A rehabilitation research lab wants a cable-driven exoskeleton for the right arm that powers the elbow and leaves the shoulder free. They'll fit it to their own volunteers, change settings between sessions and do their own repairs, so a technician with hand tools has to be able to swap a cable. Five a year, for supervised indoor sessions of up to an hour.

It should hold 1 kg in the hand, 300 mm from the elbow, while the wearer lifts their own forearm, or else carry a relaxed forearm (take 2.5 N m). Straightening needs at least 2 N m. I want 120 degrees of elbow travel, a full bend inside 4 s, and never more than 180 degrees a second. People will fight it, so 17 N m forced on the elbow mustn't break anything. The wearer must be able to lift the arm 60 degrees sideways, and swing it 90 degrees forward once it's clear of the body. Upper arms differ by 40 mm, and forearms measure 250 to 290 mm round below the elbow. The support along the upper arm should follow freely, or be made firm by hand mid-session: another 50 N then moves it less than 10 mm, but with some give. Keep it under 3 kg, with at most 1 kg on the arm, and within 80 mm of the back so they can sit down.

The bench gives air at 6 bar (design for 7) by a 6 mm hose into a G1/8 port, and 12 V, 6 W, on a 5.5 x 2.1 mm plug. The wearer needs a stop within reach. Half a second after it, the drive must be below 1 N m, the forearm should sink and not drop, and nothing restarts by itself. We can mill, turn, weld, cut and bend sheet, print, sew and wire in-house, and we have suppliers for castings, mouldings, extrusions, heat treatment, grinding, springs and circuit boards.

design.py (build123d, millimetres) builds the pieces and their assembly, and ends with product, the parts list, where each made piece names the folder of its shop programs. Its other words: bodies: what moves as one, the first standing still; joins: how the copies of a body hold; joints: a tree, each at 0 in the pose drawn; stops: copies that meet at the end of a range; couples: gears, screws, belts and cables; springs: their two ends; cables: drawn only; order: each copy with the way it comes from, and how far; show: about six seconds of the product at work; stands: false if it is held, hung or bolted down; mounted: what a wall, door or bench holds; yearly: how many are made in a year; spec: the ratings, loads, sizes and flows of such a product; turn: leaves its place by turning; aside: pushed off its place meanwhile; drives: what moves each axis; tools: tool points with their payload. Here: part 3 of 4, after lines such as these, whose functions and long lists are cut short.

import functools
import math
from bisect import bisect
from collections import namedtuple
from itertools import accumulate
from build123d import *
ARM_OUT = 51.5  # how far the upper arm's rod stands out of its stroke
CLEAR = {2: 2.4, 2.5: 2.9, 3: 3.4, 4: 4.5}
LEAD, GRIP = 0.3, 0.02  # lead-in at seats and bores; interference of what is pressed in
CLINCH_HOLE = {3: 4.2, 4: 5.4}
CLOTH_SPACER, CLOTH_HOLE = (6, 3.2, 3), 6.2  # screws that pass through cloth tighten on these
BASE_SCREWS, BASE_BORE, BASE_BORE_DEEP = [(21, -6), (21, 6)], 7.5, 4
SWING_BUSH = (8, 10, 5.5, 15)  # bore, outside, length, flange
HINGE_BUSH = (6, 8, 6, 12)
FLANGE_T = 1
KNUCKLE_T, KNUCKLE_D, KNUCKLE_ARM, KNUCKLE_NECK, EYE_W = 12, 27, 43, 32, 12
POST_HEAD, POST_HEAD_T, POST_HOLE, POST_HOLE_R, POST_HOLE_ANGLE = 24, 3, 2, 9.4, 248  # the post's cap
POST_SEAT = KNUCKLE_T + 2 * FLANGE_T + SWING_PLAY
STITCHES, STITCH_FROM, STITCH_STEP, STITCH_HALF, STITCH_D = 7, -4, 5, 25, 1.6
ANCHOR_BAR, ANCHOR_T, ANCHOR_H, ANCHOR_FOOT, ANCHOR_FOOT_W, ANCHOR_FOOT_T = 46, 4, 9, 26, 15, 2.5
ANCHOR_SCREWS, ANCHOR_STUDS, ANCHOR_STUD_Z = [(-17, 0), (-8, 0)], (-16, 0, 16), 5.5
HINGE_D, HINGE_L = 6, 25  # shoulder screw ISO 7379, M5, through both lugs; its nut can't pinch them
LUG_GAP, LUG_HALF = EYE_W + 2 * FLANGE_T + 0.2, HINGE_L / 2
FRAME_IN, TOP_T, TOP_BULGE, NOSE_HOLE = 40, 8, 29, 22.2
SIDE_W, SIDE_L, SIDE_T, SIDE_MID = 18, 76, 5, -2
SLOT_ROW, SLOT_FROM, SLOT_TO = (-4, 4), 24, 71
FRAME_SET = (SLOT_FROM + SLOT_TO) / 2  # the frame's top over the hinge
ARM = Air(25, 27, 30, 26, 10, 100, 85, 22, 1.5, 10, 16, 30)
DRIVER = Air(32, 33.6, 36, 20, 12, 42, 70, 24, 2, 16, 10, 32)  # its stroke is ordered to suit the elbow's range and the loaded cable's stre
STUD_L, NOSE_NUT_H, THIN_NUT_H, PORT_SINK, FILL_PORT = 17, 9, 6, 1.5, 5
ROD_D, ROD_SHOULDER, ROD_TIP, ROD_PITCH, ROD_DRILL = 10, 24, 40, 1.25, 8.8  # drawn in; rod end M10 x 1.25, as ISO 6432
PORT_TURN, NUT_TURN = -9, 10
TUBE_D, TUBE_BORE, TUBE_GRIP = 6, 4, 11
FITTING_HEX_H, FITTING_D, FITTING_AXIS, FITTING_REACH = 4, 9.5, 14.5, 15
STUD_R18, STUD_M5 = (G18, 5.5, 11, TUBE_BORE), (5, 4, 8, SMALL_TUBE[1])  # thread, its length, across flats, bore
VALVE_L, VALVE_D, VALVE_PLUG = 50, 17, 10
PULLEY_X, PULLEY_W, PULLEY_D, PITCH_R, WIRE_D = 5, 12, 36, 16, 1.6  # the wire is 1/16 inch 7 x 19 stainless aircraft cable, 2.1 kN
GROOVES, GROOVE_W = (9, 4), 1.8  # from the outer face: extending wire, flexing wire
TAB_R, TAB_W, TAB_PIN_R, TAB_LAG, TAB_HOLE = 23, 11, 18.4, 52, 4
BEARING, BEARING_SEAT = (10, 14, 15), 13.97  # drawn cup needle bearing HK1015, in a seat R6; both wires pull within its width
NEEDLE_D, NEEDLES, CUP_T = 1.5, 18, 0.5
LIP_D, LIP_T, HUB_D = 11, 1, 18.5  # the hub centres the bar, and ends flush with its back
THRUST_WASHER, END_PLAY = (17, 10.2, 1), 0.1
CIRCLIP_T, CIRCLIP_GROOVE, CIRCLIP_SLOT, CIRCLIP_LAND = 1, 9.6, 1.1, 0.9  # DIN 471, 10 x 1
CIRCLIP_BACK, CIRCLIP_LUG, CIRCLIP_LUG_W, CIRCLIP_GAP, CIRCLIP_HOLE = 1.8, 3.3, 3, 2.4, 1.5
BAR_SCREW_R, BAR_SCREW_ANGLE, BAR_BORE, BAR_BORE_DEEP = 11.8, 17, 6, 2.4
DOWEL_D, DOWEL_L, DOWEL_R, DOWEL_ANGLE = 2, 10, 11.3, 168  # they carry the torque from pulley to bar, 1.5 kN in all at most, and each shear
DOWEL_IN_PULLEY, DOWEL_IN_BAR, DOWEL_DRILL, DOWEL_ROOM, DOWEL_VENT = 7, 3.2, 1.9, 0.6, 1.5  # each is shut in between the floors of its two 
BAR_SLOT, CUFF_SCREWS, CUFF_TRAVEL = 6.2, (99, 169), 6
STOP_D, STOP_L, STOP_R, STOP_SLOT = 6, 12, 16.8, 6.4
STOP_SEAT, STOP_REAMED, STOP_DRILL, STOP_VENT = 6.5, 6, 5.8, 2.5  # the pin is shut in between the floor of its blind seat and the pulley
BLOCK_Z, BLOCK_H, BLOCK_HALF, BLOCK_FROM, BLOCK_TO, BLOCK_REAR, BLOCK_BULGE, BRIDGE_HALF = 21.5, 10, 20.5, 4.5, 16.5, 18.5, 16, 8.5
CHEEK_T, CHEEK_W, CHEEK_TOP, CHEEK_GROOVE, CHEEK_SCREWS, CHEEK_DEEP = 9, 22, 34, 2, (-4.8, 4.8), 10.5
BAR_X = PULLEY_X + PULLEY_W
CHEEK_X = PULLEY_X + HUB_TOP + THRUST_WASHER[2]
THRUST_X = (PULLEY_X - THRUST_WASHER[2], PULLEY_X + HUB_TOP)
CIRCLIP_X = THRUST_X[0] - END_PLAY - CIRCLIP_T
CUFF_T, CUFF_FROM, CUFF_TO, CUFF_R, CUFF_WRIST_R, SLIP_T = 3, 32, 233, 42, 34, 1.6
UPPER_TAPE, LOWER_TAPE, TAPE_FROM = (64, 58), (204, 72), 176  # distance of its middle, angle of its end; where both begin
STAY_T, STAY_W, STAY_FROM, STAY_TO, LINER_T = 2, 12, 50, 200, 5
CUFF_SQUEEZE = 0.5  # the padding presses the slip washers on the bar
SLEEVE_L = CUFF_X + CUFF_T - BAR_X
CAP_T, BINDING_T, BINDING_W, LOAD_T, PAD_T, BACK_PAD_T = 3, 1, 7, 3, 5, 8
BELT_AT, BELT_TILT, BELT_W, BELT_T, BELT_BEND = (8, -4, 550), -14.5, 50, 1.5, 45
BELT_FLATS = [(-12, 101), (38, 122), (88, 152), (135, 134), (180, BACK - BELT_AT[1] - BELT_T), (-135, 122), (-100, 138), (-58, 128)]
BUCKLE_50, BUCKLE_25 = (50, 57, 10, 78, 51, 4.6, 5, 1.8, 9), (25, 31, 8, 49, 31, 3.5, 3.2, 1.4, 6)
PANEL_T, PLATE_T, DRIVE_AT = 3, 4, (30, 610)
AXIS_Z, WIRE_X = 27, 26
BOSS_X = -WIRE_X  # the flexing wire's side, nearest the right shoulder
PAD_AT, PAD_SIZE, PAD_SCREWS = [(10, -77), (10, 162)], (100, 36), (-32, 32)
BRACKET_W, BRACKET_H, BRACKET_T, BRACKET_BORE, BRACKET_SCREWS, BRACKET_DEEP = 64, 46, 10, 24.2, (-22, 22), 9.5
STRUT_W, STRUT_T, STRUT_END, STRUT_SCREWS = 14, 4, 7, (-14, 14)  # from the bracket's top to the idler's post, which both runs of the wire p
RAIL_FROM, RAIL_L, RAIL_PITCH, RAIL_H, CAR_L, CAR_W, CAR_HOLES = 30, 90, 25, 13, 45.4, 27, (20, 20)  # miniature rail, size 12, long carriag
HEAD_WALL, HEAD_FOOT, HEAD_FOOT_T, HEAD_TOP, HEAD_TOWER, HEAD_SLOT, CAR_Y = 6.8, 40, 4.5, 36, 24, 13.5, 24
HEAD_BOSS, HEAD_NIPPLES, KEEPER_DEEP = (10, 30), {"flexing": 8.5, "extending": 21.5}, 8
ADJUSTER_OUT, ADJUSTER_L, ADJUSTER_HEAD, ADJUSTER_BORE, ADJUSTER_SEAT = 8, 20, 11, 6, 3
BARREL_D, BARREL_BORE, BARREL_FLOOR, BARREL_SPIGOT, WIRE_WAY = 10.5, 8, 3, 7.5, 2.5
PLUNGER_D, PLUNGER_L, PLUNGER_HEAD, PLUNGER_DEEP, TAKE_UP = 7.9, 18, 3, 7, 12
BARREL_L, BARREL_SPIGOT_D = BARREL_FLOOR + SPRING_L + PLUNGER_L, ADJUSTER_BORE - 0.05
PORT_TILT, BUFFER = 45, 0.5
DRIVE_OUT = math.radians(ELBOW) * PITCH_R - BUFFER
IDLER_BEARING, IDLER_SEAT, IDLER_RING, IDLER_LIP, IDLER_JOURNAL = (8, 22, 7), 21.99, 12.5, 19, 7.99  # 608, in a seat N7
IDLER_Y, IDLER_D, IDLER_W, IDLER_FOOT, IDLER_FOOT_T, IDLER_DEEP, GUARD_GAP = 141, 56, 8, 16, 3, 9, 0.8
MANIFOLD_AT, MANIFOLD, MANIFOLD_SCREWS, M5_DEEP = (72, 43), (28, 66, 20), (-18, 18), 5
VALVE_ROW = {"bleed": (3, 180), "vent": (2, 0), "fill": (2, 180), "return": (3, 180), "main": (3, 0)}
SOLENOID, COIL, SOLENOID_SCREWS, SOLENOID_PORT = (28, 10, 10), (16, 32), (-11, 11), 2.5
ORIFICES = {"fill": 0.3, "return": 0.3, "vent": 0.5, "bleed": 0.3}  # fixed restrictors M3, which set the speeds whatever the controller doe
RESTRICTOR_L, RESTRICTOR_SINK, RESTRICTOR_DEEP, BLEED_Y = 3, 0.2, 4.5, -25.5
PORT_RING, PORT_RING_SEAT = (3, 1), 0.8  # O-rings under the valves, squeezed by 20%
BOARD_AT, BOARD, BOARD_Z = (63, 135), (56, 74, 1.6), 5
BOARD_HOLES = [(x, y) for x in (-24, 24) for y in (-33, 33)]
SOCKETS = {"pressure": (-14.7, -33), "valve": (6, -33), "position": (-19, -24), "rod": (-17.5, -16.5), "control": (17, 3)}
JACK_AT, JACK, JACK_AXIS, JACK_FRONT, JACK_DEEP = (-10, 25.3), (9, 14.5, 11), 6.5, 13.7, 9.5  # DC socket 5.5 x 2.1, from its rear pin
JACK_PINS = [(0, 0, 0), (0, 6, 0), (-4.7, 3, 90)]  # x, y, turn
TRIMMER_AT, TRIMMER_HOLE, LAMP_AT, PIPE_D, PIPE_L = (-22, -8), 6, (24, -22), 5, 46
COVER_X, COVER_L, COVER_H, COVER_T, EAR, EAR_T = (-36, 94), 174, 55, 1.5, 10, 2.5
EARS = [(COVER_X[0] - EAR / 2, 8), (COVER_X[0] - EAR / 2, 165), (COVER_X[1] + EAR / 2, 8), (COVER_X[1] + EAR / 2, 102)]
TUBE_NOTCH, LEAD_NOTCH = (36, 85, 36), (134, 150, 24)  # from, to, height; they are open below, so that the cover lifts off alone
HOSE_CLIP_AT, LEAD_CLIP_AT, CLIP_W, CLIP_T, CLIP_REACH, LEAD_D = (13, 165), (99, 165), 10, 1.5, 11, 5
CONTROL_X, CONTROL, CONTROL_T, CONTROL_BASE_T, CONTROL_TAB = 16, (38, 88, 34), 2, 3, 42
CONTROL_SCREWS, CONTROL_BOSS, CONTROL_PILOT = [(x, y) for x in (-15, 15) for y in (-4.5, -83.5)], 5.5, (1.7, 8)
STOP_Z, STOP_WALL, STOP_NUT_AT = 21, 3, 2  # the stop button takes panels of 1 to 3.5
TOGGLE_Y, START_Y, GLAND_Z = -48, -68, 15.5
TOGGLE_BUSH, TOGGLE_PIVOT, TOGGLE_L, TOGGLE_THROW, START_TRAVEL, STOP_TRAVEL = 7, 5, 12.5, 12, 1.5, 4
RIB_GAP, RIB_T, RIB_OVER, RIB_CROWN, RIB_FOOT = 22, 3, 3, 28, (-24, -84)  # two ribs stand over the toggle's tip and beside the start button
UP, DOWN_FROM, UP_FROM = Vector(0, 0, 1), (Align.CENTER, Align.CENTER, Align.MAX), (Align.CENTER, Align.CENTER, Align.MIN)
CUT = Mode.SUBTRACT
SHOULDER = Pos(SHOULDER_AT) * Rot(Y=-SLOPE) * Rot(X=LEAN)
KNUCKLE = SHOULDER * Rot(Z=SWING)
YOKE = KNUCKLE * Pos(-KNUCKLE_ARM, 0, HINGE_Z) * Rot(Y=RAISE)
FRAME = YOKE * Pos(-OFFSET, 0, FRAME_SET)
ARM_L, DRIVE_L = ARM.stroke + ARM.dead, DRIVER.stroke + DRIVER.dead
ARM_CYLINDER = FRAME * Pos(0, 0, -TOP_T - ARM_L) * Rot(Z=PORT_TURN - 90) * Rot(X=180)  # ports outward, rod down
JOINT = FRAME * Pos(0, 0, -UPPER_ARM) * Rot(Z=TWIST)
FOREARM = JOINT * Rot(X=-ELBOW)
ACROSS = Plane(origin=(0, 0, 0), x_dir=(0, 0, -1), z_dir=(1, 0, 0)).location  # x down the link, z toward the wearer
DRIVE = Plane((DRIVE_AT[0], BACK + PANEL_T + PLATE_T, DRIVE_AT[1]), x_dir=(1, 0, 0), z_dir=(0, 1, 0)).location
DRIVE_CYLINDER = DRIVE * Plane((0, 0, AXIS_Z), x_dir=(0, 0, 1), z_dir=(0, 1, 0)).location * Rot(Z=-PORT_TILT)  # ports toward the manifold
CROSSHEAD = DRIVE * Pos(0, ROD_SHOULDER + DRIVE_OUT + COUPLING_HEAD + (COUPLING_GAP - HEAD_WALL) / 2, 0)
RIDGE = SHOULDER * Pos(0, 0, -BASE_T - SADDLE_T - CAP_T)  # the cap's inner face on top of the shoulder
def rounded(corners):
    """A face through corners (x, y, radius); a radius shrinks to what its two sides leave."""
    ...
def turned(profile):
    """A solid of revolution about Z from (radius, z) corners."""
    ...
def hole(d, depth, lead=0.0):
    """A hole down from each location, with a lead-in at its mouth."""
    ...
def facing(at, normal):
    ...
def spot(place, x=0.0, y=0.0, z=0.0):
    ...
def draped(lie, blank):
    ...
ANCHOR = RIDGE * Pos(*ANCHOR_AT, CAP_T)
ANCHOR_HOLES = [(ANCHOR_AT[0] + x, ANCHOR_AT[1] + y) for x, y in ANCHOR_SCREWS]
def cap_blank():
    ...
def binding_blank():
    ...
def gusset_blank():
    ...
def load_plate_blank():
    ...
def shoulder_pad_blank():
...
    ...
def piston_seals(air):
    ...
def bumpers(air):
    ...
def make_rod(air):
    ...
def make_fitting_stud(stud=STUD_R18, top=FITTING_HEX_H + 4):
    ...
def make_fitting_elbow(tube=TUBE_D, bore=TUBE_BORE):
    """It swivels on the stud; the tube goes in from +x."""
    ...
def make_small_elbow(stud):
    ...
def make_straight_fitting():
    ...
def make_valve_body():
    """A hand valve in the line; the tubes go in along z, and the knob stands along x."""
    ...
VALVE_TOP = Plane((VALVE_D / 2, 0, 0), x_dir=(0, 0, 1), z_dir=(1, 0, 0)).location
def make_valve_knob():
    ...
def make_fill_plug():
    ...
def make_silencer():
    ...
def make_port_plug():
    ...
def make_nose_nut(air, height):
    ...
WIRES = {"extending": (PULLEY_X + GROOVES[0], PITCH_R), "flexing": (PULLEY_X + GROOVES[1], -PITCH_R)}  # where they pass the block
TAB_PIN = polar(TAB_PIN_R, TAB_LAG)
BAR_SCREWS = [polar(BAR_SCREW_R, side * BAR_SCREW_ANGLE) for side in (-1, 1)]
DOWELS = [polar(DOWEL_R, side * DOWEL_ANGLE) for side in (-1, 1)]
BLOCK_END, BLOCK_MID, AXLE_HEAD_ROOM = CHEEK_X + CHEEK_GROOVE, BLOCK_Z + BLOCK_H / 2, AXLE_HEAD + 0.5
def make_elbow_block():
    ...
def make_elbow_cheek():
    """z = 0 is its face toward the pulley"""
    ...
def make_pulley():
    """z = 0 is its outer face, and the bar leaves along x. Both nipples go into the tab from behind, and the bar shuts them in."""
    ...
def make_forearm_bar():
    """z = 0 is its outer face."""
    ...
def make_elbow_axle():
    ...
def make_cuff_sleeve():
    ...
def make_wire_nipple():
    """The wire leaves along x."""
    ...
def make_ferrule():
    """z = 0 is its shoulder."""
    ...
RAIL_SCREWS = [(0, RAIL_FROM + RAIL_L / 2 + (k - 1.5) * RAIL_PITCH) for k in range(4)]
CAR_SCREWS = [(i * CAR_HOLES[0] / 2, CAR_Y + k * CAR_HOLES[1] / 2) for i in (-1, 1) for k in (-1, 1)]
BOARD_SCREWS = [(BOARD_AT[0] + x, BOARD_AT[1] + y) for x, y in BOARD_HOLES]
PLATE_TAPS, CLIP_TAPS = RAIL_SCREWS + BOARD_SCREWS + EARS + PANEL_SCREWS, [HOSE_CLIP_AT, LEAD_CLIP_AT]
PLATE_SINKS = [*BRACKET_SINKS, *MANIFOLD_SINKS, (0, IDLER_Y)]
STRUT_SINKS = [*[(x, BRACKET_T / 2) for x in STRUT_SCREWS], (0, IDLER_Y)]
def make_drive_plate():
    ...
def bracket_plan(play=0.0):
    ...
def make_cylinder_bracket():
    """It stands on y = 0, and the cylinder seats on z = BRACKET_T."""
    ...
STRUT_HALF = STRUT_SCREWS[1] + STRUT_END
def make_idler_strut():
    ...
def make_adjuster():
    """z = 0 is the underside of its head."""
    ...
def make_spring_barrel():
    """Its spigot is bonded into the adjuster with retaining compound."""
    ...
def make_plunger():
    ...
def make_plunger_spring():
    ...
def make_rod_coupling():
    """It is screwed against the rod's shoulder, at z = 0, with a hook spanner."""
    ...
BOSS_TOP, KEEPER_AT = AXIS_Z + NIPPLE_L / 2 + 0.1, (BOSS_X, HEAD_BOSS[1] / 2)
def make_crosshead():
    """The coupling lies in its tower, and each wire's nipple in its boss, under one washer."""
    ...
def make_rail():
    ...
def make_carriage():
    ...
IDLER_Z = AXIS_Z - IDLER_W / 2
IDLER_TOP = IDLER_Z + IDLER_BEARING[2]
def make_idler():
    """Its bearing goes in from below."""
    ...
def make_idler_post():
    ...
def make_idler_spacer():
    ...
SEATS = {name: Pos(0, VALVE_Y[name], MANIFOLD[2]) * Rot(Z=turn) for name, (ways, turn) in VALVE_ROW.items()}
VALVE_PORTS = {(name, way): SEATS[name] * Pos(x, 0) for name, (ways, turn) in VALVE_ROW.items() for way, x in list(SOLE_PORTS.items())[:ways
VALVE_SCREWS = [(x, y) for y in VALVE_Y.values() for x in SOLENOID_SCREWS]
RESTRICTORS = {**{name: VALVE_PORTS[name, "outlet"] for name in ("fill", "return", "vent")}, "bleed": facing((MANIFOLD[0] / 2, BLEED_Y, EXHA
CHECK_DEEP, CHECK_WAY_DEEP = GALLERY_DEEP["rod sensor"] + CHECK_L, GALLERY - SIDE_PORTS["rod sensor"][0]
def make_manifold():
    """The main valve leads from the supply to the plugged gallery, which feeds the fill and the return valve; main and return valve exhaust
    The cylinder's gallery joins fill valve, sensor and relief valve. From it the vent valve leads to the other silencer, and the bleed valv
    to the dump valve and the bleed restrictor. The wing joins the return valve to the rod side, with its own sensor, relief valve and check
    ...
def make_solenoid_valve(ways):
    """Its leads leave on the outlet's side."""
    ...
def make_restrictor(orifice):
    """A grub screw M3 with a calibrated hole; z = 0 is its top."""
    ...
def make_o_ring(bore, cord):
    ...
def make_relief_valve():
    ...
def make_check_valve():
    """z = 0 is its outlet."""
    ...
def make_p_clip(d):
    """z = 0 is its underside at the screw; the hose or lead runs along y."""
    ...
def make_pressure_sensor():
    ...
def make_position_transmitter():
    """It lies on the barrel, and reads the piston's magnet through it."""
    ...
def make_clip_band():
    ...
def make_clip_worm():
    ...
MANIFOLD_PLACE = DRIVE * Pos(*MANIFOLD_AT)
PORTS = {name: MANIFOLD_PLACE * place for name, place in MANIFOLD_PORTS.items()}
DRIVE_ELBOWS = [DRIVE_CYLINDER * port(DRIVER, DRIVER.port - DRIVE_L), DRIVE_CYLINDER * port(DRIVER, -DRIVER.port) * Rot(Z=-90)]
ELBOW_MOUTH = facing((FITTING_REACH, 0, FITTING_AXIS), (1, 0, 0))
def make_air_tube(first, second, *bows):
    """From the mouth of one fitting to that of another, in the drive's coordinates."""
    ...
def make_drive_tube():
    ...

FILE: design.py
def make_return_tube():
    return make_air_tube(PORTS["return"] * ELBOW_MOUTH, DRIVE_ELBOWS[1] * ELBOW_MOUTH, 34, 22)


SOCKET_PINS = {"pressure": 3, "valve": 2 * len(VALVE_ROW), "position": 4, "rod": 5, "control": 6}  # no plug fits another socket
SOCKET_PITCH, SOCKET_W, SOCKET_H, SOCKET_HOLE, JACK_SLOT, BOARD_HOLE = 2.5, 5.8, 7, 1, (3, 1), 3.2  # JST XH


def socket_pins(count):
    return [((k - (count - 1) / 2) * SOCKET_PITCH, 0) for k in range(count)]


def make_control_board():
    with BuildPart() as board:
        with BuildSketch():
            RectangleRounded(*BOARD[:2], 2)
            with Locations(*BOARD_HOLES):
                Circle(BOARD_HOLE / 2, mode=CUT)
            with Locations(*[Pos(JACK_AT) * Pos(x, y) * Rot(Z=turn) for x, y, turn in JACK_PINS]):
                SlotOverall(*JACK_SLOT, mode=CUT)
            for name, at in SOCKETS.items():
                with Locations(*[Vector(at) + Vector(pin) for pin in socket_pins(SOCKET_PINS[name])]):
                    Circle(SOCKET_HOLE / 2, mode=CUT)
        extrude(amount=BOARD[2])
    return board.part


def make_socket(count):
    long = (count + 1) * SOCKET_PITCH
    with BuildPart() as socket:
        Box(long, SOCKET_W, SOCKET_H, align=UP_FROM)
        with Locations((0, 0, 2)):
            Box(long - 1.6, SOCKET_W - 1.6, SOCKET_H, align=UP_FROM, mode=CUT)
            Box(1.2, SOCKET_W, SOCKET_H, align=(Align.CENTER, Align.MIN, Align.MIN), mode=CUT)  # keyway
        with Locations(*socket_pins(count)):
            Box(0.64, 0.64, 3.4, align=DOWN_FROM)
    return socket.part


PLUG_H = 10


def make_plug(count):
    with BuildPart() as plug:
        with Locations((0, 0, 2)):
            Box((count + 1) * SOCKET_PITCH - 1.6, SOCKET_W - 1.6 + 2 * GRIP, PLUG_H - 2, align=UP_FROM)
            Box(1.1, SOCKET_W / 2, PLUG_H - 2, align=(Align.CENTER, Align.MIN, Align.MIN))
    return plug.part


JACK_MOUTH = facing((0, JACK_FRONT, JACK_AXIS), (0, 1, 0))


def make_jack():
    """z = 0 stands on the board."""
    with BuildPart() as jack:
        with Locations((0, JACK_FRONT)):
            Box(*JACK, align=(Align.CENTER, Align.MAX, Align.MIN))
        with Locations(JACK_MOUTH):
            hole(5.5, JACK_DEEP)
            with Locations((0, 0, -1)):
                Cylinder(1, JACK_DEEP, align=DOWN_FROM)
        with Locations(*[Pos(x, y, 1) * Rot(Z=turn) for x, y, turn in JACK_PINS]):
            Box(2.2, 0.5, 4.5, align=DOWN_FROM)
    return jack.part


def over_board(at):
    return Pos(BOARD_AT) * Pos(*at, COVER_H)

def make_drive_cover():
    wide, middle = COVER_X[1] - COVER_X[0], (sum(COVER_X) / 2, COVER_L / 2)
    with BuildPart() as cover:
        with BuildSketch():
            with Locations(middle):
                RectangleRounded(wide, COVER_L, 3.5)
        extrude(amount=COVER_H)
        fillet(cover.edges().group_by(Axis.Z)[-1], 2.5)
        with BuildSketch():
            with Locations(*EARS):
                RectangleRounded(EAR + 2, EAR + 2, 1.5)
                Circle(CLEAR[3] / 2, mode=CUT)
        extrude(amount=EAR_T)
        with BuildSketch():
            with Locations(middle):
                RectangleRounded(wide - 2 * COVER_T, COVER_L - 2 * COVER_T, 1.5)
        extrude(amount=COVER_H - COVER_T, mode=CUT)
        with BuildSketch(Plane.XY.offset(IDLER_Z)):  # the guard that keeps the wire in the idler's groove
            with Locations((0, IDLER_Y)):
                Circle(IDLER_D / 2 + GUARD_GAP + COVER_T)
                Circle(IDLER_D / 2 + GUARD_GAP, mode=CUT)
                Rectangle(2 * IDLER_D, IDLER_D, align=(Align.CENTER, Align.MAX), mode=CUT)
        extrude(amount=COVER_H - COVER_T - IDLER_Z)
        extrude(Plane.XZ * bracket_plan(0.4), 2 * COVER_T, dir=(0, 1, 0), mode=CUT)
        hose, jack = HOSE_CLIP_AT[0] + CLIP_REACH, BOARD_AT[0] + JACK_AT[0]
        for y, (first, last, height) in ((0, (-STRUT_HALF - 0.5, STRUT_HALF + 0.5, BRACKET_H + STRUT_T + 0.4)), (0, TUBE_NOTCH),
                                         (COVER_L, (hose - TUBE_D, hose + TUBE_D, 2 * TUBE_D)),
                                         (COVER_L, (jack - 6, jack + 6, BOARD_Z + BOARD[2] + JACK[2] + 1))):
            with Locations(((first + last) / 2, y)):
                Box(last - first, 2 * COVER_T, 2 * height, mode=CUT)
        with Locations((COVER_X[1], (LEAD_NOTCH[0] + LEAD_NOTCH[1]) / 2)):
            Box(2 * COVER_T, LEAD_NOTCH[1] - LEAD_NOTCH[0], 2 * LEAD_NOTCH[2], mode=CUT)
        for at, d in ((TRIMMER_AT, TRIMMER_HOLE), (LAMP_AT, PIPE_D + 0.2)):
            with Locations(over_board(at)):
                hole(d, COVER_T)
    return cover.part


def make_light_pipe():
    with BuildPart() as pipe:
        add(turned([(0, -PIPE_L), (PIPE_D / 2 - LEAD, -PIPE_L), (PIPE_D / 2, LEAD - PIPE_L), (PIPE_D / 2, 0), (PIPE_D / 2 + 0.5, 0), (PIPE_D / 2 + 0.5, 0.5),
                    (PIPE_D / 2 - 0.5, 1), (0, 1)]))
    return pipe.part


def make_supply_plug():
    """z = 0 is the socket's mouth."""
    with BuildPart() as plug:
        add(turned([(1, -JACK_DEEP), (2.75, -JACK_DEEP), (2.75, 0), (5, 0), (5, 18), (3, 28), (0, 28), (0, -0.5), (1, -0.5)]))
    return plug.part


# ================================================================ control box on the belt
CONTROL_FACE = CONTROL_BASE_T + CONTROL[2]
STOP_PLACE = Plane((0, 0, STOP_Z), x_dir=(1, 0, 0), z_dir=(0, 1, 0)).location
TOGGLE_PLACE, START_PLACE = Pos(0, TOGGLE_Y, CONTROL_FACE) * Rot(Z=90), Pos(0, START_Y, CONTROL_FACE)
GLAND_PLACE = Plane((0, -CONTROL[1], GLAND_Z), x_dir=(1, 0, 0), z_dir=(0, -1, 0)).location


def make_control_base():
    """Its tab is sewn to the belt."""
    with BuildPart() as base:
        with BuildSketch():
            with Locations((0, CONTROL_TAB)):
                RectangleRounded(CONTROL[0], CONTROL[1] + CONTROL_TAB, 4, align=(Align.CENTER, Align.MAX))
            with Locations(*CONTROL_SCREWS):
                Circle(CLEAR[2] / 2 + 0.1, mode=CUT)
            with Locations((-5, CONTROL_TAB / 2)):
                with GridLocations(20, STITCH_STEP, 2, STITCHES):
                    Circle(STITCH_D / 2, mode=CUT)
        extrude(amount=CONTROL_BASE_T)
    return base.part


def rib_profile():
    """A guard beside the toggle, which only a finger between the two can tip."""
    top = CONTROL_FACE + TOGGLE_PIVOT + TOGGLE_L + RIB_OVER
    return rounded([(RIB_FOOT[0], CONTROL_FACE, 0), (TOGGLE_Y + RIB_CROWN / 2, top, 6), (TOGGLE_Y - RIB_CROWN / 2, top, 6), (RIB_FOOT[1], CONTROL_FACE, 0)])


def make_control_case():
    wide, long, high = CONTROL
    with BuildPart() as case:
        with BuildSketch(Plane.XY.offset(CONTROL_BASE_T)):
            RectangleRounded(wide, long, 4, align=(Align.CENTER, Align.MAX))
        extrude(amount=high)
        fillet(case.edges().group_by(Axis.Z)[-1], 2.5)
        for side in (-1, 1):
            extrude(Plane.YZ.offset(side * (RIB_GAP + RIB_T) / 2) * rib_profile(), RIB_T / 2, both=True)
        fillet(case.edges().filter_by(Axis.Y).group_by(Axis.Z)[-1], RIB_T / 3)
        with BuildSketch(Plane.XY.offset(CONTROL_BASE_T)):
            with Locations((0, -STOP_WALL)):
                RectangleRounded(wide - 2 * CONTROL_T, long - CONTROL_T - STOP_WALL, 2, align=(Align.CENTER, Align.MAX))
            with Locations(*CONTROL_SCREWS):
                Circle(CONTROL_BOSS / 2, mode=CUT)
        extrude(amount=high - CONTROL_T, mode=CUT)
        with Locations(*[facing((x, y, CONTROL_BASE_T), -UP) for x, y in CONTROL_SCREWS]):
            hole(*CONTROL_PILOT)
        for place, d in ((STOP_PLACE, 16.2), (TOGGLE_PLACE, 6.3), (START_PLACE, 12.3), (GLAND_PLACE, 12.3)):
            with Locations(place):
                hole(d, STOP_WALL)
    return case.part


def make_toggle_switch():
    """z = 0 is the panel's outer face; the lever tips along x."""
    with BuildPart() as switch:
        add(turned([(0, -CONTROL_T), (3, -CONTROL_T), (3, TOGGLE_BUSH), (2, TOGGLE_BUSH), (2, TOGGLE_PIVOT - 2), (0, TOGGLE_PIVOT - 2)]))
        with Locations((0, 0, -CONTROL_T)):
            Box(13.2, 7.9, 9.7, align=DOWN_FROM)
            with GridLocations(4.7, 1, 3, 1):
                Box(0.8, 2, 13.9, align=DOWN_FROM)
    return switch.part


def make_toggle_lever():
    """z = 0 is its pivot."""
    with BuildPart() as lever:
        Sphere(1.95)
        add(turned([(0, 0), (1.1, 0), (1.5, TOGGLE_L - 1), (0.8, TOGGLE_L), (0, TOGGLE_L)]))
    return lever.part


def make_start_body():
    with BuildPart() as body:
        add(turned([(0, -18), (5, -18), (5, -12), (6, -12), (6, 0), (7, 0), (7, 1), (6.5, 1.5), (4.6, 1.5), (4.6, -1 - START_TRAVEL), (0, -1 - START_TRAVEL)]))
        with Locations((-2.5, 0, -18), (2.5, 0, -18)):
            Box(0.5, 2.8, 5, align=DOWN_FROM)
    return body.part


def make_start_head():
    with BuildPart() as head:
        add(turned([(0, -1), (4.5, -1), (4.5, 3), (4, 3.5), (0, 3.5)]))
    return head.part


def make_cable_gland():
    with BuildPart() as gland:
        add(key_socket(15, 3.5, 3.5))
        add(turned([(0, -8), (6, -8), (6, 5.5), (7.5, 5.5), (7.5, 17), (5.5, 22), (0, 22)]))
        Cylinder(LEAD_D / 2, 50, mode=CUT)
    return gland.part


def make_stop_body():
    with BuildPart() as body:
        add(turned([(0, -9.5), (8, -9.5), (8, 0), (10, 0), (10, 4), (9, 5), (6.7, 5), (6.7, 0), (0, 0)]))
    return body.part


def make_stop_head():
    with BuildPart() as head:
        with Locations((0, 0, 13)):
            Cylinder(15, 14, align=UP_FROM)
            fillet(head.edges().group_by(Axis.Z)[-1], 7)
            Cylinder(6.6, 9, align=DOWN_FROM)
    return head.part


def make_stop_nut():
    with BuildPart() as nut:
        with Locations((0, 0, -STOP_NUT_AT - 2)):
            Cylinder(10, 4)
            with PolarLocations(10, 12):
                Cylinder(1, 4, mode=CUT)
            Cylinder(8, 4, mode=CUT)
    return nut.part


def make_stop_contacts():
    with BuildPart() as contacts:
        with Locations((0, 0, -9.5)):
            Box(20, 20, 6, align=DOWN_FROM)
            Box(17.3, 17.8, 18.5, align=DOWN_FROM)
        with Locations((-4.4, 0, -28), (4.4, 0, -28)):
            Box(2.8, 0.5, 6, align=DOWN_FROM)
    return contacts.part


# ================================================================ standard parts
def key_socket(across, top, depth):
    with BuildPart() as socket:
        with BuildSketch(Plane.XY.offset(top)):
            RegularPolygon(across / 2, 6, major_radius=False)
        extrude(amount=-depth)
    return socket.part


def make_screw(m, length, head, key, depth):
    """head: its outline from the shank outward and up."""
    tip = 0.12 * m
    with BuildPart() as screw:
        add(turned([(0, -length), (m / 2 - tip, -length), (m / 2, tip - length), *head, (0, head[-1][1])]))
        add(key_socket(key, head[-1][1], depth), mode=CUT)
    return screw.part


def make_cap_screw(m, length):
    r = {2: 3.8, 2.5: 4.5, 3: 5.5, 4: 7}[m] / 2
    return make_screw(m, length, [(m / 2, 0), (r, 0), (r, 0.9 * m), (r - 0.1 * m, m)], {2: 1.5, 2.5: 2, 3: 2.5, 4: 3}[m], 0.55 * m)


def make_sunk_screw(m, length):
    return make_screw(m, length, [(m / 2, -0.62 * m), (1.12 * m, 0)], {3: 2, 4: 2.5}[m], 0.4 * m)


def make_button_screw(m, length):
    r, high, tip = 0.95 * m, 0.55 * m, 0.12 * m
    with BuildPart() as screw:
        with BuildSketch(Plane.XZ):
            with BuildLine():
                Polyline((0.4 * r, high), (0, high), (0, -length), (m / 2 - tip, -length), (m / 2, tip - length), (m / 2, 0), (r, 0), (r, 0.15 * high))
                RadiusArc((r, 0.15 * high), (0.4 * r, high), -1.2 * r)
            make_face()
        revolve(axis=Axis.Z)
        add(key_socket({3: 2, 4: 2.5}[m], high, 0.6 * high), mode=CUT)
    return screw.part


def make_shoulder_screw():
    return make_screw(5, 9.5, [(2.5, -2.4), (1.93, -2.4), (1.93, 0), (HINGE_D / 2 - 0.01, 0), (HINGE_D / 2 - 0.01, HINGE_L), (5, HINGE_L), (5, HINGE_L + 4.1),
                               (4.6, HINGE_L + 4.5)], 3, 2.4)


def make_nut(m, across, height):
    corner, edge = across / math.sqrt(3), min(0.062 * across, 1.2)
    with BuildPart() as nut:
        add(key_socket(across, height, height))
        add(turned([(0, 0), (across / 2, 0), (corner, edge), (corner, height - edge), (across / 2, height), (0, height)]), mode=Mode.INTERSECT)
        Cylinder(m / 2, 3 * height, mode=CUT)
    return nut.part


def make_lock_nut():
    with BuildPart() as nut:
        add(make_nut(5, 8, 4.7))
        add(turned([(2.5, 4.7), (3.75, 4.7), (3.2, 6.2), (2.5, 6.2)]))
    return nut.part


def make_tapping_screw():
    with BuildPart() as screw:
        add(turned([(0, -9.5), (0.2, -9.5), (1.1, -7.7), (1.1, 0), (2.1, 0), (2.1, 1), (1.4, 1.8), (0, 1.8)]))
        with Locations((0, 0, 1.8)):
            with PolarLocations(0, 2, 0, 180):
                Box(2.2, 0.5, 2, mode=CUT)
    return screw.part


def make_clinch_nut(m):
    r, high = {3: (3.15, 1.5), 4: (3.95, 2)}[m]
    with BuildPart() as nut:
        add(turned([(m / 2, -0.9), (CLINCH_HOLE[m] / 2 + GRIP, -0.9), (CLINCH_HOLE[m] / 2 + GRIP, 0), (r, 0), (r, high), (m / 2, high)]))
    return nut.part


def make_dowel(d, length):
    with BuildPart() as pin:
        Cylinder(d / 2, length, align=UP_FROM)
        chamfer(pin.edges().filter_by(GeomType.CIRCLE), 0.1 * d)
    return pin.part


def make_bush(bore, outside, length, flange):
    """z = 0 is the underside of its flange."""
    with BuildPart() as bush:
        add(turned([(bore / 2 + 0.02, FLANGE_T - length), (outside / 2 - LEAD, FLANGE_T - length), (outside / 2, FLANGE_T - length + 0.5), (outside / 2, 0),
                    (flange / 2, 0),
                    (flange / 2, FLANGE_T), (bore / 2 + 0.02, FLANGE_T)]))
    return bush.part


def make_needle_cup():
    bore, outside, wide = BEARING
    with BuildPart() as cup:
        Cylinder(outside / 2, wide, align=UP_FROM)
        fillet(cup.edges().filter_by(GeomType.CIRCLE), 0.8 * CUP_T)
        with Locations((0, 0, wide / 2)):
            Cylinder(outside / 2 - CUP_T, wide - 2 * CUP_T, mode=CUT)
            Cylinder(bore / 2 + 0.2 * NEEDLE_D, wide, mode=CUT)
    return cup.part


def make_needles():
    """With their cage."""
    middle, room = (BEARING[0] + NEEDLE_D) / 2, BEARING[2] - 2 * CUP_T
    with BuildPart() as needles:
        with Locations((0, 0, BEARING[2] / 2)):
            Cylinder(middle + 0.25 * NEEDLE_D, room - 0.2)
            Cylinder(middle - 0.2 * NEEDLE_D, room, mode=CUT)
            with PolarLocations(middle, NEEDLES):
                Cylinder(NEEDLE_D / 2 - 0.01, room - 1.2)
    return needles.part


def make_circlip():
    """As it sits in its groove; its gap is at -y."""
    inner, across = CIRCLIP_GROOVE / 2, (CIRCLIP_GAP + CIRCLIP_LUG_W) / 2
    reach = inner + CIRCLIP_LUG
    with BuildPart() as ring:
        with BuildSketch() as flat:
            with Locations((0, 0.2 * CIRCLIP_BACK)):
                Circle(inner + 0.8 * CIRCLIP_BACK)
            with Locations(*[(side * across, -0.6 * inner) for side in (-1, 1)]):
                Rectangle(CIRCLIP_LUG_W, reach, align=(Align.CENTER, Align.MAX))
            Circle(reach, mode=Mode.INTERSECT)
            Circle(inner, mode=CUT)
            Rectangle(CIRCLIP_GAP, 2 * reach, align=(Align.CENTER, Align.MAX), mode=CUT)
            fillet(flat.vertices(), 0.15 * CIRCLIP_BACK)
            with Locations(*[(side * across, -math.sqrt((reach - CIRCLIP_HOLE) ** 2 - across ** 2)) for side in (-1, 1)]):
                Circle(CIRCLIP_HOLE / 2, mode=CUT)
        extrude(amount=CIRCLIP_T)
    return ring.part


def make_inner_ring(bearing, ring):
    return make_ring(ring, bearing[0], bearing[2])


def make_outer_ring(bearing, ring):
    """With its shields and balls."""
    r, wide = bearing[1] / 2, bearing[2]
    with BuildPart() as part:
        add(turned([(ring / 2 + 0.05, 0.3), (0.85 * r, 0.3), (0.85 * r, 0), (r, 0), (r, wide), (0.85 * r, wide), (0.85 * r, wide - 0.3),
                    (ring / 2 + 0.05, wide - 0.3)]))
    return part.part


# ================================================================ where the small pieces stand
FLIP = Rot(X=180)
HINGE_SIDES = [facing((0, side * EYE_W / 2, 0), (0, side, 0)) for side in (-1, 1)]
SIDES = [Plane((SIDE_MID, side * FRAME_IN / 2, 0), x_dir=(0, 0, -1), z_dir=(0, side, 0)).location for side in (-1, 1)]
TOP_SCREWS = [FRAME * side * Pos(TOP_T / 2, y, SIDE_T) for side in SIDES for y in SLOT_ROW]
CLAMPS = [FRAME * side * Pos(FRAME_SET, y, SIDE_T) for side in SIDES for y in SLOT_ROW]
ARM_REAR, DRIVE_REAR = ARM_CYLINDER * Pos(0, 0, -ARM_L), DRIVE_CYLINDER * Pos(0, 0, -DRIVE_L)
ARM_ROD, DRIVE_ROD = ARM_CYLINDER * Pos(0, 0, ARM_OUT), DRIVE_CYLINDER * Pos(0, 0, DRIVE_OUT)
ARM_PORTS = [ARM_REAR * port(ARM, ARM.port), ARM_CYLINDER * port(ARM, -ARM.port) * Rot(Z=180)]
LINE = ARM_L / 2 - ARM.port  # from each port to the valve's middle
TUBE_L = LINE - VALVE_L / 2 - FITTING_REACH + 2 * TUBE_GRIP
VALVE = ARM_CYLINDER * Pos(0, ARM.cap_d / 2 - PORT_SINK + FITTING_AXIS, -ARM_L / 2)
AXLE, PULLEY, BAR = JOINT * ACROSS, FOREARM * ACROSS * Pos(0, 0, PULLEY_X), FOREARM * ACROSS * Pos(0, 0, BAR_X)
CHEEK = AXLE * Pos(0, 0, CHEEK_X)
WIRE_SWING = math.degrees(math.acos(PITCH_R / TAB_PIN_R))  # from the tab to where a wire meets its groove
ARM_NIPPLES = {name: PULLEY * Pos(*TAB_PIN, z) * Rot(Z=TAB_LAG + side * (WIRE_SWING + 90)) for name, z, side in zip(WIRES, GROOVES, (1, -1))}
DRIVE_NIPPLES = {name: CROSSHEAD * Pos(BOSS_X, HEAD_NIPPLES[name], AXIS_Z) * Rot(Z=90 * side) for name, side in zip(WIRES, (1, -1))}
ADJUSTERS = {name: DRIVE * facing((side * BOSS_X, -ADJUSTER_OUT, AXIS_Z), (0, -1, 0)) for name, side in zip(WIRES, (-1, 1))}
BARRELS = [place * Pos(0, 0, ADJUSTER_HEAD) for place in ADJUSTERS.values()]
PLUNGERS = [place * Pos(0, 0, BARREL_L) for place in BARRELS]
FERRULES = [*(JOINT * Pos(x, y, BLOCK_Z + BLOCK_H) for x, y in WIRES.values()), *(place * Pos(0, 0, PLUNGER_HEAD) for place in PLUNGERS)]
CUFF = FOREARM * cuff_flat(0).location
BOARD_PLACE = DRIVE * Pos(*BOARD_AT, BOARD_Z)
SOCKET_PLACES = {name: BOARD_PLACE * Pos(*at, BOARD[2]) for name, at in SOCKETS.items()}
JACK_PLACE = BOARD_PLACE * Pos(*JACK_AT, BOARD[2])
PANEL = DRIVE * Pos(0, 0, -PLATE_T - PANEL_T)
SOLENOIDS = {name: MANIFOLD_PLACE * seat for name, seat in SEATS.items()}
RESTRICTOR_PLACES = {name: MANIFOLD_PLACE * place * Pos(0, 0, -RESTRICTOR_SINK) for name, place in RESTRICTORS.items()}
TRANSMITTER_PLACE = DRIVE_CYLINDER * Pos(0, 0, -DRIVE_L / 2) * Rot(Z=180)
IDLER, KEEPER, HINGE_REAR = DRIVE * Pos(0, IDLER_Y), CROSSHEAD * Pos(*KEEPER_AT, BOSS_TOP), YOKE * facing((0, LUG_HALF, 0), (0, 1, 0))
BOX = belt_flat(*BELT_FLATS[2]).location * Pos(CONTROL_X, -BELT_W / 2, BELT_T)
TOGGLE = BOX * TOGGLE_PLACE * Pos(0, 0, TOGGLE_PIVOT)
WASHER_M3, WASHER_M4, WASHER_M5, WASHER_M6 = (7, 3.2, 0.5), (9, 4.3, 0.8), (10, 5.3, 1), (12, 6.4, SLIP_T)
LARGE_WASHER, LARGE_WASHER_M4 = (12, 3.2, 1), (12, 4.3, 1)
JAM_NUT, THIN_NUT_M6, TOGGLE_NUT, START_NUT, GLAND_NUT = (ROD_D, 16, 5), (6, 10, 3), (6, 8, 2), (12, 14, 3), (12, 17, 5)
CLIPS, CLIP_H = [DRIVE * Pos(at) for at in CLIP_TAPS], 2 * CLIP_T + 0.2

if __name__ == "__main__":
    swing_bush, hinge_bush, side_plate, ferrule = make_bush(*SWING_BUSH), make_bush(*HINGE_BUSH), make_side_plate(), make_ferrule()
    stud, elbow, sleeve, nipple = make_fitting_stud(), make_fitting_elbow(), make_cuff_sleeve(), make_wire_nipple()
    washer, clinch_m3, clinch_m4 = make_ring(*WASHER_M3), make_clinch_nut(3), make_clinch_nut(4)
    pad, spring_barrel, plunger, spring = make_back_pad(), make_spring_barrel(), make_plunger(), make_plunger_spring()
    solenoid = {name: make_solenoid_valve(ways) for name, (ways, turn) in VALVE_ROW.items()}
    m3x6, m3x8, m3x10, m3x12, sunk_m4 = *(make_cap_screw(3, length) for length in (6, 8, 10, 12)), make_sunk_screw(4, 12)
    assembly = Compound(children=[
        Location() * make_mannequin(),  # Mannequin-1
        NECK * make_neck_cap(),  # Neck cap-1
        cap_blank()[0].home * make_shoulder_cap(),  # Shoulder cap-1
        binding_blank()[0].home * make_cap_binding(),  # Cap binding-1
        gusset_blank()[0].home * make_chest_gusset(),  # Chest gusset-1
        load_plate_blank()[0].home * make_load_plate(),  # Load plate-1
        shoulder_pad_blank()[0].home * make_shoulder_pad(),  # Shoulder pad-1
        side_panel_blank()[0].home * make_side_panel(),  # Side panel-1
        belt_blank()[0].home * make_belt(),  # Belt-1
        short_strap_blank()[0].home * make_short_strap(),  # Short strap-1
        chest_strap_blank()[0].home * make_chest_strap(),  # Chest strap-1
        BELT_BUCKLE * Rot(Z=180) * make_buckle_socket(*BUCKLE_50),  # Belt buckle socket-1
        BELT_BUCKLE * Rot(Z=180) * make_buckle_plug(*BUCKLE_50),  # Belt buckle plug-1
        STRAP_BUCKLE * make_buckle_socket(*BUCKLE_25),  # Chest buckle socket-1
        STRAP_BUCKLE * make_buckle_plug(*BUCKLE_25),  # Chest buckle plug-1
        *[RIDGE * Pos(x, y, -LOAD_T) * FLIP * clinch_m4 for x, y in BASE_SCREWS],  # Base nut
        *[RIDGE * Pos(x, y, -LOAD_T) * FLIP * clinch_m3 for x, y in ANCHOR_HOLES],  # Anchor nut
        RIDGE * Pos(0, 0, CAP_T) * make_saddle(),  # Saddle-1
        SHOULDER * make_turntable_base(),  # Turntable base-1
        *[SHOULDER * Pos(x, y, -BASE_BORE_DEEP) * make_cap_screw(4, 14) for x, y in BASE_SCREWS],  # Base screw
        SHOULDER * make_swing_post(),  # Swing post-1
        RIDGE * Pos(0, 0, -LOAD_T) * FLIP * make_button_screw(4, 10),  # Post screw-1
        SHOULDER * Pos(0, 0, POST_SEAT) * make_swing_cap(),  # Swing cap-1
        SHOULDER * Pos(0, 0, POST_SEAT + POST_HEAD_T) * make_button_screw(4, 8),  # Pivot screw-1
        *[RIDGE * Pos(x, y) * make_ring(*CLOTH_SPACER) for x, y in ANCHOR_HOLES],  # Anchor spacer
        ANCHOR * make_anchor(),  # Anchor-1
        *[ANCHOR * Pos(x, y, ANCHOR_FOOT_T) * make_sunk_screw(3, 10) for x, y in ANCHOR_SCREWS],  # Anchor screw
        *[ANCHOR * facing((ANCHOR_T / 2, y, ANCHOR_STUD_Z), (1, 0, 0)) * make_cap_screw(2.5, 4) for y in ANCHOR_STUDS],  # Stay screw
        KNUCKLE * Pos(0, 0, FLANGE_T) * make_knuckle(),  # Knuckle-1
        *[KNUCKLE * Pos(0, 0, FLANGE_T) * place * swing_bush for place in (FLIP, Pos(0, 0, KNUCKLE_T))],  # Swing bush
        *[YOKE * place * hinge_bush for place in HINGE_SIDES],  # Hinge bush
        YOKE * make_yoke(),  # Yoke-1
        HINGE_REAR * FLIP * make_shoulder_screw(),  # Hinge screw-1
        HINGE_REAR * make_ring(*WASHER_M5),  # Hinge washer-1
        HINGE_REAR * Pos(0, 0, WASHER_M5[2]) * make_lock_nut(),  # Hinge nut-1
        *[place * washer for place in CLAMPS],  # Clamp washer
        *[place * Pos(0, 0, WASHER_M3[2]) * m3x10 for place in CLAMPS],  # Clamp screw
        FRAME * make_top_plate(),  # Top plate-1
        *[FRAME * side * side_plate for side in SIDES],  # Side plate
        *[place * m3x12 for place in TOP_SCREWS],  # Frame screw
        ARM_REAR * make_rear_cap(ARM, True),  # Arm cylinder rear cap-1
        ARM_REAR * facing((ARM.cap_d / 2 - 3, 0, FILL_PORT - 1), (1, 0, 0)) * make_cushion_screw(),  # Arm cylinder cushion screw-1
        ARM_REAR * Pos(0, 0, ARM.cap_l) * make_barrel(ARM),  # Arm cylinder barrel-1
        ARM_CYLINDER * make_front_cap(ARM),  # Arm cylinder front cap-1
        ARM_CYLINDER * Pos(0, 0, seal_at(ARM)) * make_rod_seal(ARM),  # Arm cylinder rod seal-1
        ARM_CYLINDER * Pos(0, 0, bush_at(ARM)) * make_rod_bush(ARM),  # Arm cylinder rod bush-1
        *[ARM_CYLINDER * Pos(0, 0, z) * make_bumper(ARM) for z in bumpers(ARM)],  # Arm cylinder bumper
        ARM_ROD * make_rod(ARM),  # Arm cylinder rod-1
        *[ARM_ROD * Pos(0, 0, z) * make_piston_seal(ARM) for z in piston_seals(ARM)],  # Arm cylinder piston seal
        *[place * make_nose_nut(ARM, NOSE_NUT_H) for place in (FRAME * Rot(Z=NUT_TURN), ARM_CYLINDER * Rot(Z=NUT_TURN))],  # Cylinder nut
        ARM_REAR * port(ARM, FILL_PORT) * make_fill_plug(),  # Fill plug-1
        *[place * stud for place in (*ARM_PORTS, PORTS["supply"])],  # Elbow fitting stud
        *[place * elbow for place in (*ARM_PORTS, PORTS["supply"])],  # Elbow fitting
        *[place * facing((FITTING_REACH - TUBE_GRIP, 0, FITTING_AXIS), (1, 0, 0)) * make_ring(TUBE_D, TUBE_BORE, TUBE_L) for place in ARM_PORTS],  # Red tube
        VALVE * make_valve_body(),  # Hand valve body-1
        VALVE * VALVE_TOP * make_valve_knob(),  # Hand valve knob-1
        JOINT * Pos(0, 0, BLOCK_Z + BLOCK_H) * make_nut(*JAM_NUT),  # Jam nut-1
        JOINT * Pos(0, 0, BLOCK_Z) * make_elbow_block(),  # Elbow block-1
        CHEEK * make_elbow_cheek(),  # Elbow cheek-1
        *[CHEEK * Pos(-BLOCK_MID, y, CHEEK_T) * make_sunk_screw(4, 16) for y in CHEEK_SCREWS],  # Cheek screw
        CHEEK * Pos(-STOP_R, 0, STOP_SEAT - STOP_L) * make_dowel(STOP_D, STOP_L),  # Stop pin-1
        AXLE * make_elbow_axle(),  # Elbow axle-1
        *[AXLE * Pos(0, 0, z) * make_ring(*THRUST_WASHER) for z in THRUST_X],  # Thrust washer
        AXLE * Pos(0, 0, CIRCLIP_X) * make_circlip(),  # Axle circlip-1
        PULLEY * Pos(0, 0, LIP_T) * make_needle_cup(),  # Bearing cup-1
        PULLEY * Pos(0, 0, LIP_T) * make_needles(),  # Bearing needles-1
        PULLEY * make_pulley(),  # Pulley-1
        BAR * make_forearm_bar(),  # Forearm bar-1
        *[PULLEY * Pos(x, y, BAR_BORE_DEEP) * FLIP * make_cap_screw(3, 14) for x, y in BAR_SCREWS],  # Bar screw
        *[PULLEY * Pos(x, y, PULLEY_W - DOWEL_IN_PULLEY) * make_dowel(DOWEL_D, DOWEL_L) for x, y in DOWELS],  # Bar dowel
        *[place * nipple for place in (*ARM_NIPPLES.values(), *DRIVE_NIPPLES.values())],  # Wire nipple
        *[place * ferrule for place in FERRULES],  # Ferrule
        FOREARM * cuff_blank()[0].home * make_cuff(),  # Cuff-1

        FOREARM * upper_tab_blank()[0].home * make_upper_tab(),  # Upper tab-1
        FOREARM * lower_tab_blank()[0].home * make_lower_tab(),  # Lower tab-1
        FOREARM * tape_blank(UPPER_TAPE, LOOP_LIFT)[0].home * draped(*tape_blank(UPPER_TAPE, LOOP_LIFT)),  # Upper loop tape-1
        FOREARM * tape_blank(UPPER_TAPE, HOOK_LIFT)[0].home * draped(*tape_blank(UPPER_TAPE, HOOK_LIFT)),  # Upper hook tape-1
        FOREARM * tape_blank(LOWER_TAPE, LOOP_LIFT)[0].home * draped(*tape_blank(LOWER_TAPE, LOOP_LIFT)),  # Lower loop tape-1
        FOREARM * wrist_hook_blank()[0].home * draped(*wrist_hook_blank()),  # Lower hook tape-1
        CUFF * Pos(0, 0, -STAY_T) * make_cuff_stay(),  # Cuff stay-1
        CUFF * Pos(0, 0, -STAY_T - LINER_T) * make_cuff_liner(),  # Cuff liner-1
        *[CUFF * Pos(s, 0, -STAY_T) * FLIP * clinch_m4 for s in CUFF_SCREWS],  # Cuff nut
        *[CUFF * Pos(s, 0, CUFF_T - CUFF_SQUEEZE) * make_ring(*WASHER_M6) for s in CUFF_SCREWS],  # Slip washer
        *[CUFF * Pos(s, 0) * sleeve for s in CUFF_SCREWS],  # Cuff sleeve
        *[CUFF * Pos(s, 0, SLEEVE_L) * make_ring(*LARGE_WASHER_M4) for s in CUFF_SCREWS],  # Cuff washer
        *[CUFF * Pos(s, 0, SLEEVE_L + LARGE_WASHER_M4[2]) * make_button_screw(4, 14) for s in CUFF_SCREWS],  # Cuff screw
        PANEL * make_back_panel(),  # Back panel-1
        *[PANEL * Pos(x, y, -BACK_PAD_T) * pad for x, y in PAD_AT],  # Back pad
        *[PANEL * Pos(x, y) * make_ring(*CLOTH_SPACER) for x, y in PANEL_SCREWS],  # Panel spacer
        *[PANEL * Pos(x, y) * FLIP * make_ring(*LARGE_WASHER) for x, y in PANEL_SCREWS],  # Panel washer
        *[PANEL * Pos(x, y, -LARGE_WASHER[2]) * FLIP * make_button_screw(3, 8) for x, y in PANEL_SCREWS],  # Panel screw
        DRIVE * make_drive_plate(),  # Drive plate-1
        *[DRIVE * Pos(x, y, -PLATE_T) * FLIP * sunk_m4 for x, y in PLATE_SINKS],  # Plate screw
        DRIVE * Rot(X=90) * Pos(0, 0, -BRACKET_T) * make_cylinder_bracket(),  # Cylinder bracket-1
        DRIVE_REAR * make_rear_cap(DRIVER),  # Drive cylinder rear cap-1
        DRIVE_REAR * Pos(0, 0, DRIVER.cap_l) * make_barrel(DRIVER),  # Drive cylinder barrel-1
        DRIVE_CYLINDER * make_front_cap(DRIVER),  # Drive cylinder front cap-1
        DRIVE_CYLINDER * Pos(0, 0, seal_at(DRIVER)) * make_rod_seal(DRIVER),  # Drive cylinder rod seal-1
        DRIVE_CYLINDER * Pos(0, 0, bush_at(DRIVER)) * make_rod_bush(DRIVER),  # Drive cylinder rod bush-1
        *[DRIVE_CYLINDER * Pos(0, 0, z) * make_bumper(DRIVER) for z in bumpers(DRIVER)],  # Drive cylinder bumper
        DRIVE_ROD * make_rod(DRIVER),  # Drive cylinder rod-1
        *[DRIVE_ROD * Pos(0, 0, z) * make_piston_seal(DRIVER) for z in piston_seals(DRIVER)],  # Drive cylinder piston seal
        DRIVE_CYLINDER * Pos(0, 0, BRACKET_T) * Rot(Z=PORT_TILT + 30) * make_nose_nut(DRIVER, THIN_NUT_H),  # Drive nut-1
        DRIVE_ROD * Pos(0, 0, ROD_SHOULDER) * make_rod_coupling(),  # Rod coupling-1
        TRANSMITTER_PLACE * make_position_transmitter(),  # Position transmitter-1
        TRANSMITTER_PLACE * make_clip_band(),  # Transmitter clip-1
        TRANSMITTER_PLACE * make_clip_worm(),  # Transmitter clip worm-1
        *[place * make_adjuster() for place in ADJUSTERS.values()],  # Adjuster
        *[place * Pos(0, 0, -ADJUSTER_OUT) * make_nut(*THIN_NUT_M6) for place in ADJUSTERS.values()],  # Adjuster nut
        *[place * spring_barrel for place in BARRELS],  # Spring barrel
        *[place * Pos(0, 0, BARREL_FLOOR) * spring for place in BARRELS],  # Plunger spring
        *[place * plunger for place in PLUNGERS],  # Plunger
        DRIVE * Pos(0, RAIL_FROM + RAIL_L / 2) * make_rail(),  # Rail-1
        *[DRIVE * Pos(x, y, 3.5) * m3x8 for x, y in RAIL_SCREWS],  # Rail screw
        CROSSHEAD * Pos(0, CAR_Y) * make_carriage(),  # Carriage-1
        CROSSHEAD * make_crosshead(),  # Crosshead-1
        *[CROSSHEAD * Pos(x, y, RAIL_H + HEAD_FOOT_T) * washer for x, y in CAR_SCREWS],  # Carriage washer
        *[CROSSHEAD * Pos(x, y, RAIL_H + HEAD_FOOT_T + WASHER_M3[2]) * m3x8 for x, y in CAR_SCREWS],  # Carriage screw
        KEEPER * make_ring(*LARGE_WASHER),  # Keeper washer-1
        KEEPER * Pos(0, 0, LARGE_WASHER[2]) * m3x8,  # Keeper screw-1
        IDLER * make_idler_post(),  # Idler post-1
        IDLER * Pos(0, 0, IDLER_Z) * make_idler(),  # Idler-1
        IDLER * Pos(0, 0, IDLER_Z) * make_inner_ring(IDLER_BEARING, IDLER_RING),  # Idler inner ring-1
        IDLER * Pos(0, 0, IDLER_Z) * make_outer_ring(IDLER_BEARING, IDLER_RING),  # Idler outer ring-1
        IDLER * Pos(0, 0, IDLER_TOP) * make_idler_spacer(),  # Idler spacer-1
        DRIVE * Pos(0, 0, BRACKET_H) * make_idler_strut(),  # Idler strut-1
        *[DRIVE * Pos(x, y, BRACKET_H + STRUT_T) * sunk_m4 for x, y in STRUT_SINKS],  # Strut screw
        MANIFOLD_PLACE * make_manifold(),  # Manifold-1
        RESTRICTOR_PLACES["fill"] * make_restrictor(ORIFICES["fill"]),  # Fill restrictor-1
        RESTRICTOR_PLACES["return"] * make_restrictor(ORIFICES["return"]),  # Return restrictor-1
        RESTRICTOR_PLACES["vent"] * make_restrictor(ORIFICES["vent"]),  # Vent restrictor-1
        RESTRICTOR_PLACES["bleed"] * make_restrictor(ORIFICES["bleed"]),  # Bleed restrictor-1
        *[MANIFOLD_PLACE * place * Pos(0, 0, PORT_RING_SEAT / 2) * make_o_ring(*PORT_RING) for place in VALVE_PORTS.values()],  # Valve O-ring
        SOLENOIDS["bleed"] * solenoid["bleed"],  # Bleed valve-1
        SOLENOIDS["vent"] * solenoid["vent"],  # Vent valve-1
        SOLENOIDS["fill"] * solenoid["fill"],  # Fill valve-1
        SOLENOIDS["return"] * solenoid["return"],  # Return valve-1
        SOLENOIDS["main"] * solenoid["main"],  # Main valve-1
        *[MANIFOLD_PLACE * Pos(x, y, MANIFOLD[2] + SOLENOID[2]) * make_cap_screw(2, 14) for x, y in VALVE_SCREWS],  # Valve screw
        *[PORTS[name] * make_relief_valve() for name in ("relief", "rod relief")],  # Relief valve
        PORTS["dump"] * make_relief_valve(),  # Dump valve-1
        PORTS["rod sensor"] * Pos(0, 0, -CHECK_DEEP) * make_check_valve(),  # Check valve-1
        *[PORTS[name] * make_pressure_sensor() for name in ("sensor", "rod sensor")],  # Pressure sensor
        *[PORTS[name] * make_silencer() for name in ("vent", "exhaust")],  # Silencer
        PORTS["plug"] * make_port_plug(),  # Port plug-1
        PORTS["cylinder"] * make_straight_fitting(),  # Straight fitting-1
        PORTS["return"] * make_small_elbow(STUD_M5),  # Return elbow-1
        *[place * make_small_elbow(STUD_R18) for place in DRIVE_ELBOWS],  # Drive elbow
        DRIVE * make_drive_tube(),  # Drive tube-1
        DRIVE * make_return_tube(),  # Return tube-1
        CLIPS[0] * make_p_clip(TUBE_D),  # Hose clip-1
        CLIPS[1] * make_p_clip(LEAD_D),  # Lead clip-1
        *[place * Pos(0, 0, CLIP_H) * make_ring(*WASHER_M4) for place in CLIPS],  # Clip washer
        *[place * Pos(0, 0, CLIP_H + WASHER_M4[2]) * make_button_screw(4, 8) for place in CLIPS],  # Clip screw
        *[DRIVE * Pos(x, y) * make_ring(6, 3.2, BOARD_Z) for x, y in BOARD_SCREWS],  # Board spacer
        BOARD_PLACE * make_control_board(),  # Control board-1
        *[DRIVE * Pos(x, y, BOARD_Z + BOARD[2]) * m3x10 for x, y in BOARD_SCREWS],  # Board screw
        SOCKET_PLACES["pressure"] * make_socket(SOCKET_PINS["pressure"]),  # Sensor socket-1
        SOCKET_PLACES["pressure"] * make_plug(SOCKET_PINS["pressure"]),  # Sensor plug-1
        SOCKET_PLACES["valve"] * make_socket(SOCKET_PINS["valve"]),  # Valve socket-1
        SOCKET_PLACES["valve"] * make_plug(SOCKET_PINS["valve"]),  # Valve plug-1
        SOCKET_PLACES["position"] * make_socket(SOCKET_PINS["position"]),  # Position socket-1
        SOCKET_PLACES["position"] * make_plug(SOCKET_PINS["position"]),  # Position plug-1
        SOCKET_PLACES["rod"] * make_socket(SOCKET_PINS["rod"]),  # Rod sensor socket-1
        SOCKET_PLACES["rod"] * make_plug(SOCKET_PINS["rod"]),  # Rod sensor plug-1
        SOCKET_PLACES["control"] * make_socket(SOCKET_PINS["control"]),  # Control socket-1
        SOCKET_PLACES["control"] * make_plug(SOCKET_PINS["control"]),  # Control plug-1
        JACK_PLACE * make_jack(),  # Supply jack-1
        JACK_PLACE * JACK_MOUTH * make_supply_plug(),  # Supply plug-1
        DRIVE * make_drive_cover(),  # Drive cover-1
        *[DRIVE * Pos(x, y, EAR_T) * m3x6 for x, y in EARS],  # Cover screw
        DRIVE * over_board(LAMP_AT) * make_light_pipe(),  # Light pipe-1
        BOX * make_control_base(),  # Control base-1
        BOX * make_control_case(),  # Control case-1
        *[BOX * Pos(x, y) * FLIP * make_tapping_screw() for x, y in CONTROL_SCREWS],  # Case screw
        BOX * STOP_PLACE * make_stop_body(),  # Stop button body-1
        BOX * STOP_PLACE * make_stop_head(),  # Stop button head-1
        BOX * STOP_PLACE * Pos(0, 0, STOP_NUT_AT - STOP_WALL) * make_stop_nut(),  # Stop button nut-1
        BOX * STOP_PLACE * make_stop_contacts(),  # Stop button contacts-1
        BOX * TOGGLE_PLACE * make_toggle_switch(),  # Toggle switch-1
        TOGGLE * make_toggle_lever(),  # Toggle lever-1
        BOX * TOGGLE_PLACE * make_nut(*TOGGLE_NUT),  # Toggle nut-1
        BOX * START_PLACE * make_start_body(),  # Start button body-1
        BOX * START_PLACE * make_start_head(),  # Start button head-1
        BOX * START_PLACE * Pos(0, 0, -CONTROL_T) * FLIP * make_nut(*START_NUT),  # Start button nut-1
        BOX * GLAND_PLACE * make_cable_gland(),  # Cable gland-1
        BOX * GLAND_PLACE * Pos(0, 0, -CONTROL_T) * FLIP * make_nut(*GLAND_NUT),  # Gland nut-1
    ])


# ================================================================ the product
def xyz(vector):
    return [round(v, 4) for v in vector]


def copies(name, *numbers):
    """copies("Pin", 3) are Pin-1 to Pin-3; copies("Pin", 3, 4) are Pin-3 and Pin-4."""
    return [f"{name}-{k}" for k in range(numbers[0] if len(numbers) > 1 else 1, numbers[-1] + 1)]


def made(material, finish, *names, **more):
    return {name: {"folder": name.lower().replace(" ", "_"), "material": material, "finish": finish, **more} for name in names}


def unit(bought, material, finish, grams, *threads, **more):
    return {"bought": bought, "material": material, "finish": finish, "grams": grams, **({"threads": list(threads)} if threads else {}), **more}


def thread(male, d, pitch, first, last, place=Location()):
    return {"male": male, "d": d, "pitch": pitch, "from": xyz(spot(place, z=first)), "to": xyz(spot(place, z=last))}
